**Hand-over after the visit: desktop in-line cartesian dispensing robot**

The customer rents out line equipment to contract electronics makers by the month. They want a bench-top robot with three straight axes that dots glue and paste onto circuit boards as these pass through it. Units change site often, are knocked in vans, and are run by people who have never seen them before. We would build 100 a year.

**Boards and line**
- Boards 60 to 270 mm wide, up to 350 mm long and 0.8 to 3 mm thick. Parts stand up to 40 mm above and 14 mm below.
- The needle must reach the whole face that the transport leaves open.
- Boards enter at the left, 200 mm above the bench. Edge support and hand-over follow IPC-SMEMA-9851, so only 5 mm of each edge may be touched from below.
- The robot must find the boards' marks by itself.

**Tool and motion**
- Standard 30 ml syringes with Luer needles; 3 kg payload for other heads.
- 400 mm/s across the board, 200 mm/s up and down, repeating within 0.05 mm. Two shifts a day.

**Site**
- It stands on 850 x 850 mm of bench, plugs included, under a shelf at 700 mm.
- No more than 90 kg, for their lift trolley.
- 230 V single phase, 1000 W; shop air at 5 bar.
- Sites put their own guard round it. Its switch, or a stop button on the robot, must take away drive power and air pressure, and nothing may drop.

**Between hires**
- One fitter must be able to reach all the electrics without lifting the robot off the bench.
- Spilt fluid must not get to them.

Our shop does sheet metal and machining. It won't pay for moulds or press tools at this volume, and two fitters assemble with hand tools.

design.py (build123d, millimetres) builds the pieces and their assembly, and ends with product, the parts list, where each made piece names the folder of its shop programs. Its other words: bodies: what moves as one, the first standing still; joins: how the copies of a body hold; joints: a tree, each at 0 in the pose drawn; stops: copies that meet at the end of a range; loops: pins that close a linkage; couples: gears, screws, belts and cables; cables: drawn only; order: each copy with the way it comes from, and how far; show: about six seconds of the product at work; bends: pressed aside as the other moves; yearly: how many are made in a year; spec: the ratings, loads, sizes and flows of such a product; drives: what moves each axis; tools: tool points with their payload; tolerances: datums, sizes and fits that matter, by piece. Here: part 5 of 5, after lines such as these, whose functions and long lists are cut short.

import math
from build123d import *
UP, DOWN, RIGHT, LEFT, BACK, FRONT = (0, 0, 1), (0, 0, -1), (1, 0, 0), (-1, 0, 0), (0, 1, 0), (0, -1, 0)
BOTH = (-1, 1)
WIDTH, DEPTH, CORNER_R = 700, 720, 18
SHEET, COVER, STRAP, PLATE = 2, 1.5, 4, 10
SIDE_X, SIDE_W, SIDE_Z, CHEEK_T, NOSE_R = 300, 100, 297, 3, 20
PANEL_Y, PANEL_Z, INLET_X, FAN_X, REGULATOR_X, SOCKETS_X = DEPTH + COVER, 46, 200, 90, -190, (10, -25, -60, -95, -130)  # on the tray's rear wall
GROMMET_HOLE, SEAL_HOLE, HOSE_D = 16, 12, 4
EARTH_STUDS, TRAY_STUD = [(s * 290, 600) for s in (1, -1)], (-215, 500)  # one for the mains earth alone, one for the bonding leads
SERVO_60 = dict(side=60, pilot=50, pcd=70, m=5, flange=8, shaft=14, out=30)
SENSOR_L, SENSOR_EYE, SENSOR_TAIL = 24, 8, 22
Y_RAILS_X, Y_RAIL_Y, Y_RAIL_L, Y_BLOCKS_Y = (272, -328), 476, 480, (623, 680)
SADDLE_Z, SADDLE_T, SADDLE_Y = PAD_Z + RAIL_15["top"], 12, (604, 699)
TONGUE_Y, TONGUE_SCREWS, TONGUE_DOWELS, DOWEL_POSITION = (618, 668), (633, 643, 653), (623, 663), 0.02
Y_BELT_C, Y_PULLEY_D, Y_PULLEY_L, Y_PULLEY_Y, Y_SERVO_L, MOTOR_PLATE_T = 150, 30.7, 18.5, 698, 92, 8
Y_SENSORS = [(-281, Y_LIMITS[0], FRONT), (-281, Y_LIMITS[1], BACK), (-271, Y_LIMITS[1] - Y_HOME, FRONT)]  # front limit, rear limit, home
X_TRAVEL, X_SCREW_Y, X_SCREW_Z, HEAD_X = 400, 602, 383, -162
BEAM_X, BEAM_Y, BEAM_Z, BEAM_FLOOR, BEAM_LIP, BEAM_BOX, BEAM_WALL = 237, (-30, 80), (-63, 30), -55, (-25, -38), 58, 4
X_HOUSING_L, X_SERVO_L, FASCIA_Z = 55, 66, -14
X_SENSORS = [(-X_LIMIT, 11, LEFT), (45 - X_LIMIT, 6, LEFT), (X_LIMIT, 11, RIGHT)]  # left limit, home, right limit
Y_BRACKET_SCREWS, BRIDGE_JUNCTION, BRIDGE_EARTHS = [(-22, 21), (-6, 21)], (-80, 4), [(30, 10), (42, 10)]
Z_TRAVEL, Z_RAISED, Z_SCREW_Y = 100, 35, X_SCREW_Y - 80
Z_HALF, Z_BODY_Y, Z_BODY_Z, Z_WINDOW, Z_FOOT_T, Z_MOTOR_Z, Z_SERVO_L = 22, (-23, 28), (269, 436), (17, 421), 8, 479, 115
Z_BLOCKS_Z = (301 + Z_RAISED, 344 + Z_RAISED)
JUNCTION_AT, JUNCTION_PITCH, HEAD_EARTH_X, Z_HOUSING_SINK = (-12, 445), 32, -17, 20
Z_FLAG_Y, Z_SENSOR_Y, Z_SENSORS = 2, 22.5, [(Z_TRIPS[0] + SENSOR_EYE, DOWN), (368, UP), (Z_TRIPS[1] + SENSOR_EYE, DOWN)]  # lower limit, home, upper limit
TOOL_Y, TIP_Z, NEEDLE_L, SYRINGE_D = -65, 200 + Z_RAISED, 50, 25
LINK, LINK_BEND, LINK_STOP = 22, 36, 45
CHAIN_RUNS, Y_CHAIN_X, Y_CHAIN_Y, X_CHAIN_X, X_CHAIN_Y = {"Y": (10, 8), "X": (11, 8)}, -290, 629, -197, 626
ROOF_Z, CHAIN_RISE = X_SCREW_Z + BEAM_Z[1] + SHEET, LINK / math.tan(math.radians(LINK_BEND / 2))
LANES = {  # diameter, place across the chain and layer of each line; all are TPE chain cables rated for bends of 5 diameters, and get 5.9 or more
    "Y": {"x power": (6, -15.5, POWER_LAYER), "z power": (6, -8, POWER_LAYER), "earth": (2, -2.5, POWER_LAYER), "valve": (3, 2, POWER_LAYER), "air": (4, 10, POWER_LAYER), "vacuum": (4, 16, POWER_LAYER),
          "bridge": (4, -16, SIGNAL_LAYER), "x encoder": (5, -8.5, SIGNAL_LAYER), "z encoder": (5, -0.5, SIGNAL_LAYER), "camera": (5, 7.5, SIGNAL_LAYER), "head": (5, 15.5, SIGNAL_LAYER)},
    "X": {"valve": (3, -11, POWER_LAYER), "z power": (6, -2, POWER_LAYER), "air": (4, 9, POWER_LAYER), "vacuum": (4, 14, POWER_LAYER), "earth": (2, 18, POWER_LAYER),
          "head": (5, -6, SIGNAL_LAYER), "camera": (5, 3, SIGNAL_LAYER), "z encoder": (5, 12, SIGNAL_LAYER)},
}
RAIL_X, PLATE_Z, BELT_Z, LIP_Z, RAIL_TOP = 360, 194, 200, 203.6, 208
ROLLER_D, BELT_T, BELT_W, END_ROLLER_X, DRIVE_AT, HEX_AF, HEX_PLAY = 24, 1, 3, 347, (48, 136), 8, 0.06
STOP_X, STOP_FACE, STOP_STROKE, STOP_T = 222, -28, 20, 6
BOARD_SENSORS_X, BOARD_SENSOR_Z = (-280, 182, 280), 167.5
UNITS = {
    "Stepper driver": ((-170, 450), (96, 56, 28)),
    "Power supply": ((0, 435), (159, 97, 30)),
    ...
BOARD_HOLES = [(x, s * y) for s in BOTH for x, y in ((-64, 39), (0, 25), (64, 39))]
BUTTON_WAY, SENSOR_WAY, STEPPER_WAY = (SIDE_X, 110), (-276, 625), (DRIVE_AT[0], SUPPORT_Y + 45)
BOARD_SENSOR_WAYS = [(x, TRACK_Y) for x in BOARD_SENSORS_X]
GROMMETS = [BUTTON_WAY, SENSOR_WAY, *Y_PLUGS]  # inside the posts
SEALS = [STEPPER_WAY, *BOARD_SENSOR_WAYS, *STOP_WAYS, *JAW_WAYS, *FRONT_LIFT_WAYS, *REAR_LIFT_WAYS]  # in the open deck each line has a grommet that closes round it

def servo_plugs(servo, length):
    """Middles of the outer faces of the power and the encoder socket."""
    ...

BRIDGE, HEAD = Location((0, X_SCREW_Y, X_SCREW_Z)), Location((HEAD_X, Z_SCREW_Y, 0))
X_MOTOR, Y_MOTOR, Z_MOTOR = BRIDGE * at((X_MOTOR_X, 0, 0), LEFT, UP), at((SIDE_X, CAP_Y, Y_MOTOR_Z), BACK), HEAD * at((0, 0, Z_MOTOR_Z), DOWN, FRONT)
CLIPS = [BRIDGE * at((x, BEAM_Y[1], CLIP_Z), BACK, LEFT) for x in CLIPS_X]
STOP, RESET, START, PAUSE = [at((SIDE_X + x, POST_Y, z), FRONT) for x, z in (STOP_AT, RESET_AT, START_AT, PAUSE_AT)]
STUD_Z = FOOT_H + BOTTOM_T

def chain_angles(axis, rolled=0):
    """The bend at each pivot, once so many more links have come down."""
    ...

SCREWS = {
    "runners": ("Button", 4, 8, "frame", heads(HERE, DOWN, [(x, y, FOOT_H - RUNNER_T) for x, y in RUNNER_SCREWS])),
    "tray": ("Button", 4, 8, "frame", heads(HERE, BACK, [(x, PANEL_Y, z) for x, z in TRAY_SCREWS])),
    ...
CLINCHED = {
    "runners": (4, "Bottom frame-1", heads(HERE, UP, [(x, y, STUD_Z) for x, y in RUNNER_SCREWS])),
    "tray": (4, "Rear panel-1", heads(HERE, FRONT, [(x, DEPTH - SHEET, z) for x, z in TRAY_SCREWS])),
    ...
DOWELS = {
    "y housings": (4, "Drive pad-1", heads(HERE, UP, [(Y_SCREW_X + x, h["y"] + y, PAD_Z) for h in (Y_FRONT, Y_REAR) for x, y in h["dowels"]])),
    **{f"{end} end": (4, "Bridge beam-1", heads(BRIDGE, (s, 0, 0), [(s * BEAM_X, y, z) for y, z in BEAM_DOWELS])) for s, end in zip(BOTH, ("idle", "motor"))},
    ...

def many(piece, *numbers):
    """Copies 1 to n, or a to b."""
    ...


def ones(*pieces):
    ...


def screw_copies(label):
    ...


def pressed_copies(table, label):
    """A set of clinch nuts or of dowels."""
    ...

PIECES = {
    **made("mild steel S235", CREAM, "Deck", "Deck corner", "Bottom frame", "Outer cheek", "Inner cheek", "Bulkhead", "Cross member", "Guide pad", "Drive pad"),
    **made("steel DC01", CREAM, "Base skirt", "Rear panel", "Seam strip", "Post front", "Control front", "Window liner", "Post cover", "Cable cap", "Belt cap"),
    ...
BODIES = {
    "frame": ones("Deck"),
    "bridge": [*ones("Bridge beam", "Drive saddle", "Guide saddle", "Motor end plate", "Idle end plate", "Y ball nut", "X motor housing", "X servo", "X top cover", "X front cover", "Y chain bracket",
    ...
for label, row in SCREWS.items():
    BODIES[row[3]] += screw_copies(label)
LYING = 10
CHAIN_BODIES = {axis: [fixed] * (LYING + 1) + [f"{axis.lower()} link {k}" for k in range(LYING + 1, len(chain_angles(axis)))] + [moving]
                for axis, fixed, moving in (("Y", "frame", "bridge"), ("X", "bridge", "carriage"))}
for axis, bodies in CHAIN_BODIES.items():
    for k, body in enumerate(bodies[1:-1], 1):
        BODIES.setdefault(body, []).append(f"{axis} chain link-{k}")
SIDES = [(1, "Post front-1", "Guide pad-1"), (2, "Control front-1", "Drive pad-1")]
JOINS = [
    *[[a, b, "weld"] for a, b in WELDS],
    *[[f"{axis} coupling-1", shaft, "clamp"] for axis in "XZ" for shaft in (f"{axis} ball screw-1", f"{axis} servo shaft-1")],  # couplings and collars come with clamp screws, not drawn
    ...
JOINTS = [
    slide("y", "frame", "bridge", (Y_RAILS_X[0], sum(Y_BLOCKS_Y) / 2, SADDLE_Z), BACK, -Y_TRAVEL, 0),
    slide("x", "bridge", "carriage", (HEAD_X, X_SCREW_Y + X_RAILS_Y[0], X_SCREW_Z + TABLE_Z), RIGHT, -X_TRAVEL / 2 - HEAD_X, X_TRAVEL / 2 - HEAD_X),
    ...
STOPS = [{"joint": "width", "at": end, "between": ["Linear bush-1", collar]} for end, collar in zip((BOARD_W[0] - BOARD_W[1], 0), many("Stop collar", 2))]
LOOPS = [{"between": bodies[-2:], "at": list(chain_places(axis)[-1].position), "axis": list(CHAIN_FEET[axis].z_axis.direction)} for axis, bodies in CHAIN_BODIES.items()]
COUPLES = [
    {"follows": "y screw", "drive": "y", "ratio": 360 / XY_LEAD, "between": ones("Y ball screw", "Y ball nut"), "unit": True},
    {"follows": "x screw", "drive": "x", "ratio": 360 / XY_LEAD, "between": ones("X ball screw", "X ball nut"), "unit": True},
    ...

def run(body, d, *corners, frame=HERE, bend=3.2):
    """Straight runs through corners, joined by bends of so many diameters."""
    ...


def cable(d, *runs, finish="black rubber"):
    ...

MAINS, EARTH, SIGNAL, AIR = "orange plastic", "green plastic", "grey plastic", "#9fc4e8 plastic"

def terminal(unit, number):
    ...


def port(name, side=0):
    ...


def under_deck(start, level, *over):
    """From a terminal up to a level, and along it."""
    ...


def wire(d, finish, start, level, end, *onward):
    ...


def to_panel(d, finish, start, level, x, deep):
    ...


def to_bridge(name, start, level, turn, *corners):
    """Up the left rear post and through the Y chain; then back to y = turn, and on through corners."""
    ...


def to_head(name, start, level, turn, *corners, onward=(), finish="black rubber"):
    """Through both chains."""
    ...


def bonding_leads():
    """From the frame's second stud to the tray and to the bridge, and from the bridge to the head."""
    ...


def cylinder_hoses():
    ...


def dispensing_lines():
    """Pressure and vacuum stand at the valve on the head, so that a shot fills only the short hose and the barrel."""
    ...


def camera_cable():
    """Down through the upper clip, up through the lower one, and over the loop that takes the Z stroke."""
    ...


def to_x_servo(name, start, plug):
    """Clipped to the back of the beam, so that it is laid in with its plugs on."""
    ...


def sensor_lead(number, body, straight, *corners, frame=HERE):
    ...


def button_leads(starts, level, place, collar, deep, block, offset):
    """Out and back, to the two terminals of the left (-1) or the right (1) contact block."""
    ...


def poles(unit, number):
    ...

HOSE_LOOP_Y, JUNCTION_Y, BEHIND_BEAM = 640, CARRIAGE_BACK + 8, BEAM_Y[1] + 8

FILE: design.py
# Supply rails
#   230 V AC, 10 A: inlet (two-pole switch, fuse in the live core) - filter - power supply; the earth core goes to its own stud on the frame
#   230 V AC switched, 6 A: filter - contactor 1 - contactor 2 - the three servo drives
#   24 V DC, 6.5 A (4 A used): power supply - motion controller, vision controller, safety relay, IO board (2 A fuse)
#   24 V DC switched, 2.5 A: safety relay - contactor coils, stepper driver, and on the IO board the brake, the dump valve and every other valve
#   Earth: the frame's second stud - tray, and through both chains to bridge and head; each servo has an earth core in its power cable as well
#   The faces under the lugs, and those that join the anodised pieces of bridge and head, are masked and stay bare
#   Air, 5 bar: regulator - dump valve - valve block - stop cylinder and both lift cylinders
#   Air, 1.2 bar: valve block - clamp regulator - clamp cylinder; its 14 N square a 0.8 mm board without buckling it; its nose reaches over belt and lift bar, so it draws back before the lifts rise
#   Air, 0 to 5 bar: valve block - syringe regulator - both chains - dispensing valve (switched on) - syringe
#   Vacuum, 0 to -20 kPa: valve block - suck-back regulator - both chains - dispensing valve (switched off) - syringe
# Stop circuit
#   Into the safety relay: the stop button's two NC contacts, the guard's socket, and a contact of the reset button in series with both contactors' mirror contacts (two cores of each coil's cable)
#   Out of it: both safe torque off channels of all three servo drives, the switched 24 V, and a signal contact to the motion controller
#   So a stop takes the motors' torque at once, drops contactors and brake, shuts the dispensing valve and vents all cylinders
# Loads and inputs
#   Y servo, 2.8 A (8.5 A peak): Y drive; 4 x 0.75 mm2 and encoder cable through the deck
#   X servo, 1.6 A (4.9 A peak): X drive; 4 x 0.75 mm2 (one core is its earth) and encoder cable through the Y chain and along the beam
#   Z servo, 1.1 A (3.3 A peak): Z drive; 6 x 0.5 mm2 and encoder cable through both chains
#   Z brake, 24 V 0.3 A: IO board's brake output, by the Z drive's brake terminals and two cores of the Z power cable
#   Conveyor motor, 1.7 A: stepper driver; 4 x 0.34 mm2 through the deck
#   Start, reset and pause buttons, Y limit and home switches, board sensors: IO board's inputs, then the motion controller
#   X limit and home switches: bridge junction box - Y chain - IO board
#   Z limit and home switches: head junction box - both chains - motion controller
#   Camera and its lamps, 3 W: a shielded GigE cable of their own through both chains - vision controller - Ethernet - motion controller
#   Stop, clamp and lift valves, 24 V 1 W each: IO board's outputs; dispensing valve, 24 V 2 W: IO board's output, through both chains
#   Dump valve, 24 V 1 W, and fan, 24 V 2 W: plugs on the IO board's switched and unswitched 24 V
#   Syringe regulator and suck-back regulator, 24 V 3 W each: motion controller's analogue outputs
#   Four more rear sockets (teach pendant, Ethernet, SMEMA up and down the line): motion controller
# The leads that leave the tray lie in a loom 750 longer than drawn, so that it can be drawn out and unplugged, and have lugs on the frame's studs
CABLES = [
    to_panel(6, MAINS, terminal("Mains filter", 2), 76, INLET_X, 28),
    cable(3, run("frame", 3, (INLET_X + 12, PANEL_Y - 28, PANEL_Z), (INLET_X + 12, 675, PANEL_Z), (EARTH_STUDS[0][0], 640, STUD_Z + 2), (EARTH_STUDS[0][0], EARTH_STUDS[0][1] + 3.5, STUD_Z + 2)), finish=EARTH),
    *bonding_leads(),
    wire(5, MAINS, terminal("Mains filter", -2), 62, terminal("Power supply", 7)),
    wire(6, MAINS, terminal("Mains filter", 0), 68, terminal("Contactor 1", 2)),
    wire(6, MAINS, terminal("Contactor 1", 0), 68, terminal("Contactor 2", 2)),
    *[wire(6, MAINS, terminal("Contactor 2", k - 1), 74, terminal(f"{axis} drive", 3)) for k, axis in enumerate("ZXY")],
    wire(4, "red plastic", terminal("Power supply", -7), 56, port("supply")),
    wire(4, "red plastic", terminal("Power supply", -5), 56, terminal("Motion controller", -5)),
    wire(4, "red plastic", terminal("Power supply", 4), 57, terminal("Safety relay", -2)),
    wire(4, "red plastic", terminal("Power supply", -6), 63, terminal("Vision controller", 3)),
    *[wire(4, "red plastic", terminal("Safety relay", 3 - k), 60, terminal(f"Contactor {k}", -2)) for k in (1, 2)],
    *[wire(4, "yellow plastic", start, 62, terminal(f"{axis} drive", 1)) for start, axis in ((terminal("Safety relay", 5), "Y"), (terminal("Y drive", 0), "X"), (terminal("X drive", 0), "Z"))],
    wire(3, SIGNAL, terminal("Safety relay", -5), 52, terminal("Motion controller", 7)),
    wire(5, SIGNAL, terminal("Vision controller", 4), 58, terminal("Motion controller", -7)),
    wire(4, "red plastic", terminal("Safety relay", -3), 61, terminal("Stepper driver", 2)),
    wire(3, "red plastic", terminal("Safety relay", -4), 54, port("safe")),
    *[wire(5, SIGNAL, terminal("Motion controller", k), 66, terminal(f"{axis} drive", 6)) for k, axis in zip((-3, 3, 6), "ZXY")],
    wire(4, SIGNAL, terminal("Motion controller", -4), 65, terminal("Stepper driver", 4)),
    wire(6, SIGNAL, terminal("Motion controller", -6), 61, port("controller")),
    *[to_panel(4, SIGNAL, terminal("Motion controller", 1 - k), 59, x, 14) for k, x in enumerate(SOCKETS_X[:-1])],
    to_panel(4, SIGNAL, terminal("Safety relay", -1), 73, SOCKETS_X[-1], 14),
    *[to_panel(2, finish, port("fan", s), 70, FAN_X + 3 * s, COVER + 25) for s, finish in zip(BOTH, ("red plastic", "black plastic"))],
    wire(3, SIGNAL, port("brake"), 60, terminal("Z drive", -5)),
    wire(4, SIGNAL, port("valves"), 57, terminal("Valve block", -6)),
    wire(3, "red plastic", port("dump"), 69, terminal("Dump valve", 0)),
    wire(4, SIGNAL, terminal("Motion controller", 2), 56, terminal("Suck-back regulator", -2)),
    wire(4, SIGNAL, terminal("Motion controller", 5), 62, terminal("Syringe regulator", -2)),
    *[lead for s, k in zip(BOTH, (3, 4)) for lead in button_leads(poles("Safety relay", k), 70, STOP, 29.5, 47, s, (2.2 * s, 2.2))],
    *button_leads(poles("Safety relay", 0), 66, RESET, 21, 36, -1, (-2.2, 0)),
    *button_leads([port("reset", s) for s in BOTH], 74, RESET, 21, 36, 1, (2.2, 0)),
    *button_leads([port("start", s) for s in BOTH], 78, START, 29.5, 47, 1, (-2.2, -2.2)),
    *button_leads([port("pause", s) for s in BOTH], 70, PAUSE, 21, 36, -1, (2.2, -2.2)),
    *[wire(d, "black rubber", terminal("Y drive", k), 69, (Y_MOTOR * Pos(plug)).position) for d, k, plug in zip((6, 5), (4, 5), servo_plugs(SERVO_60, Y_SERVO_L))],
    wire(4, "black rubber", terminal("Stepper driver", -2), 72, (*STEPPER_WAY, DRIVE_AT[1] - 21.15)),
    *[wire(4, SIGNAL, port(f"b{k}"), 75, (x, y, BOARD_SENSOR_Z - 4.5)) for k, (x, y) in enumerate(BOARD_SENSOR_WAYS)],
    to_panel(6, AIR, terminal("Dump valve", 1), 74, REGULATOR_X, 14),
    wire(6, AIR, terminal("Dump valve", -1), 66, terminal("Valve block", 6)),
    *[wire(HOSE_D, AIR, terminal("Valve block", a), level, terminal(f"{unit} regulator", b)) for a, level, unit, b in ((2, 70, "Clamp", 1), (3, 59, "Syringe", 2), (4, 59, "Suck-back", 2))],
    *cylinder_hoses(),

    *[to_x_servo(name, terminal("X drive", k), plug) for name, k, plug in zip(("x power", "x encoder"), (-6, -4), servo_plugs(SERVO_60, X_SERVO_L))],
    cable(4, to_bridge("bridge", port("gantry"), 71, 650, *[(x, X_SCREW_Y + BEHIND_BEAM, z) for x, z in (
        (Y_CHAIN_X + LANES["Y"]["bridge"][1], ROOF_Z + 2), (BRIDGE_JUNCTION[0], ROOF_Z + 2), (BRIDGE_JUNCTION[0], X_SCREW_Z + BRIDGE_JUNCTION[1] + 9))])),
    to_head("head", terminal("Motion controller", 4), 71, JUNCTION_AT[0], (JUNCTION_AT[0], JUNCTION_Y), (JUNCTION_AT[0], JUNCTION_Y, JUNCTION_AT[1] + 20)),
    to_head("z power", terminal("Z drive", -6), 69, -24, (-24, 5.7, Z_MOTOR_Z + 22)),
    to_head("z encoder", terminal("Z drive", -4), 65, -32, (-32, 34), (-24, 34, Z_MOTOR_Z + Z_SERVO_L - 10), (-24, -4.3, Z_MOTOR_Z + Z_SERVO_L - 10)),
    camera_cable(),
    *dispensing_lines(),
    *[sensor_lead(k, "frame", SENSOR_TAIL, (x, y - way[1] * SENSOR_TAIL, 280), (SENSOR_WAY[0] + 3 * k - 3, SENSOR_WAY[1], 280),
                  *under_deck(port(f"y{k}"), 58, (SENSOR_WAY[0] + 3 * k - 3, SENSOR_WAY[1]))[::-1]) for k, (x, y, way) in enumerate(Y_SENSORS)],
    *[sensor_lead(3 + k, "bridge", SENSOR_TAIL, (x - way[0] * SENSOR_TAIL, BEHIND_BEAM, z), (BRIDGE_JUNCTION[0] + 20 * way[0], BEHIND_BEAM, z), frame=BRIDGE) for k, (x, z, way) in enumerate(X_SENSORS)],
    *[sensor_lead(6 + k, "carriage", SENSOR_TAIL, (-40, y, z - way[2] * SENSOR_TAIL), (-40, y, top), (JUNCTION_AT[0] - 9, y, top), frame=HEAD)
      for k, ((z, way), y, top) in enumerate(zip(Z_SENSORS, (44.5, 41.5, 41.5), (445, 430, 458)))],
]

# ---------------------------------------------------------------- order of assembly

def put(copies, way=None, travel=40, **more):
    copies = [copies] if isinstance(copies, str) else copies
    return {"put": copies, **({"from": list(way), "travel": travel} if way else {}), **more}


def screwed(label):
    _, m, length, _, places = SCREWS[label]
    return put(screw_copies(label), [round(v) for v in places[0].z_axis.direction], length + 2 * m)


def built(name, steps, way=None, travel=40, **more):
    """A group that is built aside, and the step that puts it in."""
    return [{"group": name, "steps": steps}, put("@" + name, way, travel, **more)]


def pressed(table, label):
    return put(pressed_copies(table, label), [round(v) for v in table[label][2][0].z_axis.direction], 12)


def with_nuts(label, way, travel=40):
    """A sheet goes in with its clinch nuts pressed."""
    sheet = CLINCHED[label][1]
    return built(f"{sheet} with nuts", [put(sheet), pressed(CLINCHED, label)], way, travel)


def rings(piece, k):
    return [f"{piece} inner-{k}", f"{piece} outer-{k}"]


def fixed_bearing(k, way, label):
    return [put(f"Bearing cartridge-{k}", way), put(rings("Fixed bearing", 2 * k - 1), way), put(rings("Fixed bearing", 2 * k), way), put(f"Bearing cap-{k}", way), screwed(label), put(f"Buffer-{2 * k - 1}", way)]


def belt_side(side, way, label):
    outside, numbers, pair = tuple(-v for v in way), range(4 * side - 3, 4 * side + 1), (2 * side - 1, 2 * side)
    lift = [put([f"Lift cylinder-{side}", f"Lift cylinder rods-{side}"]), put(many("Push-in fitting", *pair), LEFT), put(f"Lift bar-{side}", UP), screwed(f"{label} lift bar")]
    return [put(rings("Pulley bearing", side), way), put(f"Drive pulley-{side}", way), put(f"Pulley circlip-{side}", outside), put(f"{label.capitalize()} rail-1", UP), screwed(f"{label} rail"),
            put([f"Idler spacer-{k}" for k in numbers], way), *[step for k in numbers for step in built(f"idler {k}", [put(f"Idler-{k}"), put(rings("Idler bearing", k), outside)], way)],
            screwed(f"{label} idlers"), screwed(f"{label} take-up"), put(f"Take-up washer-{side}", outside), put(f"Take-up nut-{side}", outside),
            put(f"Edge belt-{side}", in_place="wound"),  # all belts are endless and slipped on, this one with the hexagon shaft drawn back
            put(many("Lift spacer", *pair), way), *built(f"{label} lift", lift, way), screwed(f"{label} lift")]


def whole_chain(axis):
    links = many(f"{axis} chain link", len(chain_angles(axis)) - 1) + ones(f"{axis} chain head")
    return [put(f"{axis} chain foot-1", UP), *[put(link, in_place="opened") for link in links], put(f"{axis} strain relief-1", UP, 25), put(f"{axis} strain relief-2", DOWN, 25)]


def rail_screwed(label, blocks, way, covered, shift):
    """The screws that lie free; then, with the blocks pushed aside, the others."""
    step, under = screwed(label), [covered[0] < place.position.dot(Vector(way)) < covered[1] for place in SCREWS[label][4]]
    return [{**step, "put": [c for c, hidden in zip(step["put"], under) if not hidden]},
            {**step, "put": [c for c, hidden in zip(step["put"], under) if hidden], "aside": {block: list(Vector(way) * shift) for block in blocks}}]


def panel_button(name, place):
    shift = [SIDE_X - place.position.X, 0, 180 - place.position.Z]
    return [put(ones(f"{name} barrel", f"{name} head"), FRONT), *[put(f"{name} {part}-1", path=[[0, 37 if part == "contacts" else 60, 0], shift, [0, 110, 0]]) for part in ("ring", "contacts")]]


ORDER = [
    put("Bottom frame-1"), put(many("Weld nut", 4) + many("Earth stud", 2), UP), pressed(CLINCHED, "runners"), put("Base skirt-1", FRONT, 740),
    *with_nuts("tray", BACK), put("Seam strip-1", UP), put("Deck-1", UP), put("Deck corner-1", UP),
    *[step for k, front, pad in SIDES for step in built(f"side frame {k}", [
        put(pad), put(f"Bulkhead-{k}", DOWN), put(f"Outer cheek-{k}", (2 * k - 3, 0, 0)), put(f"Inner cheek-{k}", (3 - 2 * k, 0, 0)), put(front, FRONT, 220), *with_nuts(f"liner {k}", DOWN, 180)], UP)],
    put("Cross member-1", BACK), put(many("Foot", 4), DOWN), *[put(f"Earth nut-{k}", path=[[0, 0, 20], [100 * s, 0, 0], [0, 0, -60]]) for k, s in enumerate(BOTH, 1)],

    put(many("Grommet", len(GROMMETS)) + many("Sealing grommet", len(SEALS)) + ones("Riser bush"), DOWN, 20), put(many("Tray runner", 2), DOWN), screwed("runners"),
    *panel_button("Emergency stop", STOP), *panel_button("Start button", START), *panel_button("Reset button", RESET), *panel_button("Pause button", PAUSE),
    put(many("Post cover", 2), BACK), screwed("post covers"),

    *built("conveyor", [
        put("Front plate-1"), put(many("Flanged bush", 2), BACK), *belt_side(1, BACK, "front"), put(many("Board sensor", 3), BACK), screwed("board sensors"),
        put(many("Guide rod", 2), BACK), screwed("rods front"), put("Stop collar-1", BACK, 340),
        *built("rear rail", [put("Rear plate-1"), *belt_side(2, FRONT, "rear"), put(many("Linear bush", 2), BACK),
                             put(ones("Knob lead screw", "Knob lead nut"), BACK, 360), put(ones("Second lead screw", "Second lead nut"), BACK, 360), screwed("bushes")], BACK, 400),
        put("Stop collar-2", BACK), put(many("Width pulley", 2), BACK), screwed("knob pulley"), screwed("width screw pulley"), put("Width belt-1", in_place="wound"), put(many("Width shim", 2), BACK),
        *built("rear support", [put("Rear support-1"), put(many("Flanged bush", 3, 4), FRONT), put(ones("Conveyor motor", "Conveyor motor shaft"), BACK), screwed("stepper"),
                                put("Conveyor coupling-1", FRONT), put("Hexagon shaft-1", FRONT), screwed("coupling")], BACK, 420),
        screwed("rods rear"),
    ], path=[[0, 0, 10], [0, 9, 0], [740, 0, 0]]), screwed("legs"), put("Width knob-1", FRONT), screwed("knob"),
    *built("board stop", [put(ones("Stop cylinder", "Stop cylinder rods")), put(many("Flow control", 2), RIGHT), put("Board stop-1", UP), screwed("stop")], path=[[0, 0, 3], [0, 50, 0], [-35, 0, 0], [0, 0, 130]]),
    screwed("stop cylinder"),
    *built("board clamp", [put(ones("Clamp cylinder", "Clamp cylinder rod")), screwed("jaw stud"), put("Jaw nut-1", FRONT), put("Clamp jaw-1", FRONT),
                           put("Clamp plate-1", DOWN), screwed("clamp cylinder"), put(many("Flow control", 3, 4), RIGHT)], BACK), screwed("clamp plate"),

    *[put([f"Y rail-{k}", *many("Y block", 2 * k - 1, 2 * k)], UP) for k in (1, 2)], *rail_screwed("y rails", many("Y block", 4), BACK, SADDLE_Y, -150),
    put(many("Axis sensor", 3), UP), screwed("frame sensors"), screwed("cover studs"), put(many("Cover post", 2), UP), pressed(DOWELS, "y housings"),
    *built("y drive", [
        put("Drive saddle-1"), pressed(DOWELS, "drive tongue"), put("Diamond pin-2", UP, 12), put(ones("Y ball screw", "Y ball nut"), FRONT, 120), screwed("y nut"),
        *built("y rear housing", [put("Y rear housing-1"), *fixed_bearing(2, FRONT, "y cartridge")], BACK, 60), put("Lock nut-2", BACK, 50),
        *built("y front housing", [put("Y front housing-1"), put("Buffer-4", BACK)], FRONT), put(rings("Floating bearing", 2), FRONT), put("Screw circlip-2", FRONT),
    ], UP, 60), screwed("drive saddle"), screwed("y rear block"), screwed("y front block"),
    *built("bridge", [
        put("Bridge beam-1"), pressed(DOWELS, "idle end"), pressed(DOWELS, "motor end"),
        *[put([f"X rail-{k}", f"X block-{k}"], UP, 100) for k in (1, 2)], *rail_screwed("x rails", many("X block", 2), RIGHT, (HEAD_X - 36, HEAD_X + 36), 100),
        put(many("Axis sensor", 4, 6), FRONT), screwed("bridge sensors"),
        put(ones("Junction box") + many("Cable sleeve", 3), BACK), screwed("bridge junction"), put("X table-1", path=[[0, 0, 5], [40, 0, 0], [0, 0, 70]]), screwed("x table"),
        *built("x nut bracket", [put("X nut bracket-1"), pressed(DOWELS, "carriage plate"), put("Sensor flag-1", BACK), screwed("carriage flag")], path=[[60, 0, 0], [0, 0, 60]]), screwed("x nut bracket"),
        *built("motor end", [put("Motor end plate-1"), *fixed_bearing(1, LEFT, "x cartridge")], RIGHT), screwed("motor end"),
        put(ones("X ball screw", "X ball nut"), LEFT, 520), screwed("x nut"), put("Lock nut-1", RIGHT),
        *built("idle end", [put("Idle end plate-1"), put("Buffer-2", RIGHT)], LEFT), screwed("idle end"), put(rings("Floating bearing", 1), LEFT), put("Screw circlip-1", LEFT),
        put(many("Earth lug", 2, 3), LEFT), screwed("bridge earth"), put(many("Cable clip", len(CLIPS)), BACK), screwed("clips"),
        *built("guide saddle", [put("Guide saddle-1"), pressed(DOWELS, "guide tongue"), put("Diamond pin-1", UP, 12)], DOWN), screwed("guide tongue"), put("Y flag-1", FRONT), screwed("bridge flag"),
    ], UP, 80), put(screw_copies("drive tongue"), path=[[0, 0, -60], [-30, 0, 0], [0, -300, 0], [0, 0, 200]]), screwed("guide saddle"),  # the tongue's screws draw the bridge home on its pins
    put("X coupling-1", RIGHT), put("X motor housing-1", RIGHT, 50), put(ones("X servo", "X servo shaft"), RIGHT), screwed("x motor"),
    put("Y screw key-1", DOWN, 10), put("Y screw pulley-1", BACK), screwed("y screw key"), screwed("y screw flat"),
    *built("y motor", [put("Y motor plate-1"), put(ones("Y servo", "Y servo shaft"), FRONT), screwed("y motor"),
                       put("Y motor key-1", UP, 10), put("Y motor pulley-1", BACK), screwed("y rotor key"), screwed("y rotor flat")], BACK, 140),
    put(many("Slot washer", 4), BACK), screwed("y motor plate"), put("Y belt-1", in_place="wound"),
    put("X front cover-1", FRONT), screwed("x front cover"), *with_nuts("x chain foot", UP), screwed("x top cover"),

    *built("z unit", [
        put("Z body-1"), pressed(DOWELS, "z body"), put("Z buffer-1", DOWN, 160), put(rings("Z fixed bearing", 1), UP), put(rings("Z fixed bearing", 2), UP),
        *built("z screw", [put("Z nut arm-1"), put(ones("Z ball screw", "Z ball nut"), UP, 90), screwed("z nut")], DOWN, 200), put("Z lock nut-1", UP), put("Z coupling-1", UP),
        *built("z end plate", [put("Z end plate-1"), put("Z buffer-2", UP)], DOWN), screwed("z foot"), put(rings("Z floating bearing", 1), DOWN),
        put("Z motor housing-1", UP), screwed("z housing"), put(ones("Z servo", "Z servo shaft"), UP), screwed("z motor"),
        put(["Z rail-1", *many("Z block", 2)], FRONT), *rail_screwed("z rail", many("Z block", 2), UP, (Z_BLOCKS_Z[0] - 25, Z_BLOCKS_Z[1] + 25), 83),
        put("Carriage plate-1", BACK), screwed("z body"),
        put("Junction box-2", BACK), screwed("carriage junction"), put("Earth lug-4", UP), screwed("carriage earth"),
    ], FRONT, 120), screwed("carriage plate"),
    put("Z cover-1", RIGHT), screwed("z cover"), put(many("Axis sensor", 7, 9), LEFT), screwed("carriage sensors"), put("Sensor flag-2", LEFT, 20), screwed("slide flag"),
    put("Dispensing valve-1", LEFT), screwed("valve"), put("Clip standoff-1", RIGHT), put(many("Camera cable clip", 2), RIGHT), screwed("lower clip"), screwed("upper clip"),
    *built("tool plate", [put("Z slide-1"), put(ones("Syringe seat", "Syringe clamp"), FRONT), screwed("holders"), put("Camera-1", RIGHT), screwed("camera")], FRONT),
    screwed("z slide"), screwed("z nut arm"),

    *with_nuts("y chain foot", FRONT, 460), put("Drive cover-1", FRONT, 460), screwed("y covers"), *whole_chain("Y"), screwed("y chain foot"),
    put("Y chain bracket-1", UP, 60), screwed("y bracket"), screwed("y chain head"), *whole_chain("X"), screwed("x chain foot"),
    put("X chain bracket-1", UP, 100), screwed("x bracket"), screwed("x chain head"),
    put(many("Cap standoff", 6), BACK), *built("cable cap", [put("Cable cap-1"), put("Edge trim-1", FRONT)], BACK, 50), put("Belt cap-1", BACK, 50), screwed("caps"),
    *built("electrics", [put("Electrical tray-1"), pressed(CLINCHED, "units"), pressed(CLINCHED, "rear panel"), put(many("Board standoff", len(BOARD_HOLES)) + ones("Tray stud"), DOWN, 20),
                         put(ones("Mains inlet", "Air regulator") + many("Socket", len(SOCKETS_X)), BACK), screwed("rear panel"), put(many("Socket nut", len(SOCKETS_X)), FRONT, 20), put("Fan-1", FRONT), screwed("fan"),
                         put("Earth lug-1", UP), put("Tray nut-1", UP), put(ones(*UNITS) + many("Servo drive", 3) + many("Contactor", 2), UP), screwed("units"),
                         put("IO board-1", UP), screwed("board")], BACK, DEPTH + 20), screwed("tray"),
    put("Syringe-1", UP, 160), put(many("Thumb screw", 2), FRONT, 20),
]


def glide(*corners):
    """Moves of the gantry through corners (x, y), counted in links that each chain lays down; a link is two pitches of travel."""
    steps = []
    for start, end in zip(corners, corners[1:]):
        count = max(abs(b - a) for a, b in zip(start, end))
        for k in range(1, count + 1):
            x, y = (a + (b - a) * k // count for a, b in zip(start, end))
            move = {"x": 2 * LINK * x, "y": -2 * LINK * y}
            for axis, rolled in (("X", x), ("Y", y)):
                turns = [now - drawn for now, drawn in zip(chain_angles(axis, rolled), chain_angles(axis))]
                move.update(zip(CHAIN_BODIES[axis][LYING + 1:-1], turns[LYING:]))
            steps.append({"move": move, "seconds": 0.1, "steady": True})
    return steps


def tongue_tolerances(x, origin, z, depth):
    """The holes for a tongue's dowel and diamond pin square the bridge, so they are reamed in one set-up to close positions."""
    first, second = [[x, y - origin, z + depth] for y in TONGUE_DOWELS]
    return {"general": "ISO 2768-mK", "datums": [[x, (TONGUE_DOWELS[0] + TONGUE_SCREWS[0]) / 2 - origin, z], first],
            "features": [{"at": hole, "position": DOWEL_POSITION} for hole in (first, second)]}


TOLERANCES = {
    **{f"{side} saddle": tongue_tolerances(s * (BEAM_X + PLATE / 2) - Y_RAILS_X[s < 0], 0, SADDLE_T, -SADDLE_T / 2) for s, side in zip(BOTH, ("Guide", "Drive"))},
    **{f"{end} end plate": tongue_tolerances(s * PLATE / 2, X_SCREW_Y, SADDLE_Z + SADDLE_T - X_SCREW_Z, SADDLE_T / 2) for s, end in zip(BOTH, ("Idle", "Motor"))},
}

product = {
    "name": "Desktop in-line cartesian dispensing robot",
    "yearly": 100,
    "pieces": PIECES,
    "bodies": BODIES,
    "joins": JOINS,
    "joints": JOINTS,
    "stops": STOPS,
    "couples": COUPLES,
    "loops": LOOPS,
    "bends": [[f"Edge belt-{k}", f"Lift bar-{k}"] for k in (1, 2)],
    "drives": [
        {"joint": "y", "by": ones("Y servo", "Y servo shaft"), "rated": 700, "peak": 2100, "speed": 500},
        {"joint": "x", "by": ones("X servo", "X servo shaft"), "rated": 360, "peak": 1080, "speed": 500},
        {"joint": "z", "by": ones("Z servo", "Z servo shaft"), "rated": 360, "peak": 1080, "speed": 250, "brake": True},
        {"joint": "conveyor", "by": ones("Conveyor motor", "Conveyor motor shaft"), "rated": 0.35, "peak": 0.42, "speed": 275},
        {"joint": "clamp", "by": ones("Clamp cylinder", "Clamp cylinder rod"), "rated": 10, "peak": 13.6, "speed": 100},
        {"joint": "stop", "by": ones("Stop cylinder", "Stop cylinder rods"), "rated": 63, "peak": 78, "speed": 100},
        *[{"joint": f"{side} lift", "by": [f"Lift cylinder-{k}", f"Lift cylinder rods-{k}"], "rated": 63, "peak": 78, "speed": 30} for k, side in enumerate(("front", "rear"), 1)],
    ],
    "tools": [{"on": "Syringe-1", "at": [HEAD_X, Z_SCREW_Y + TOOL_Y, TIP_Z], "payload_kg": 3}],
    "cables": CABLES,
    "tolerances": TOLERANCES,
    "order": ORDER,
    "show": [
        {"move": {"z": 40, "stop": STOP_STROKE, "conveyor": 250}, "seconds": 0.9},
        *glide((0, 0), (6, 6)),
        {"move": {"z": 0, "clamp": 1.6}, "seconds": 0.2},
        {"move": {"clamp": 0}, "seconds": 0.1},
        {"move": {"z": -31, "front lift": 2, "rear lift": 2}, "seconds": 0.2},
        *glide((6, 6), (1, 6), (1, 1), (8, 1), (8, 6), (6, 6)),
        {"move": {"z": 40, "front lift": 0, "rear lift": 0, "stop": 0}, "seconds": 0.4},
        *glide((6, 6), (0, 0)),
        {"move": {"z": 0, "conveyor": 450}, "seconds": 0.75},
    ],
    "spec": {"grams": 67000, "size": [2 * RAIL_X, None, Z_MOTOR_Z + Z_SERVO_L], "volts": 230, "watts": 1000},
}
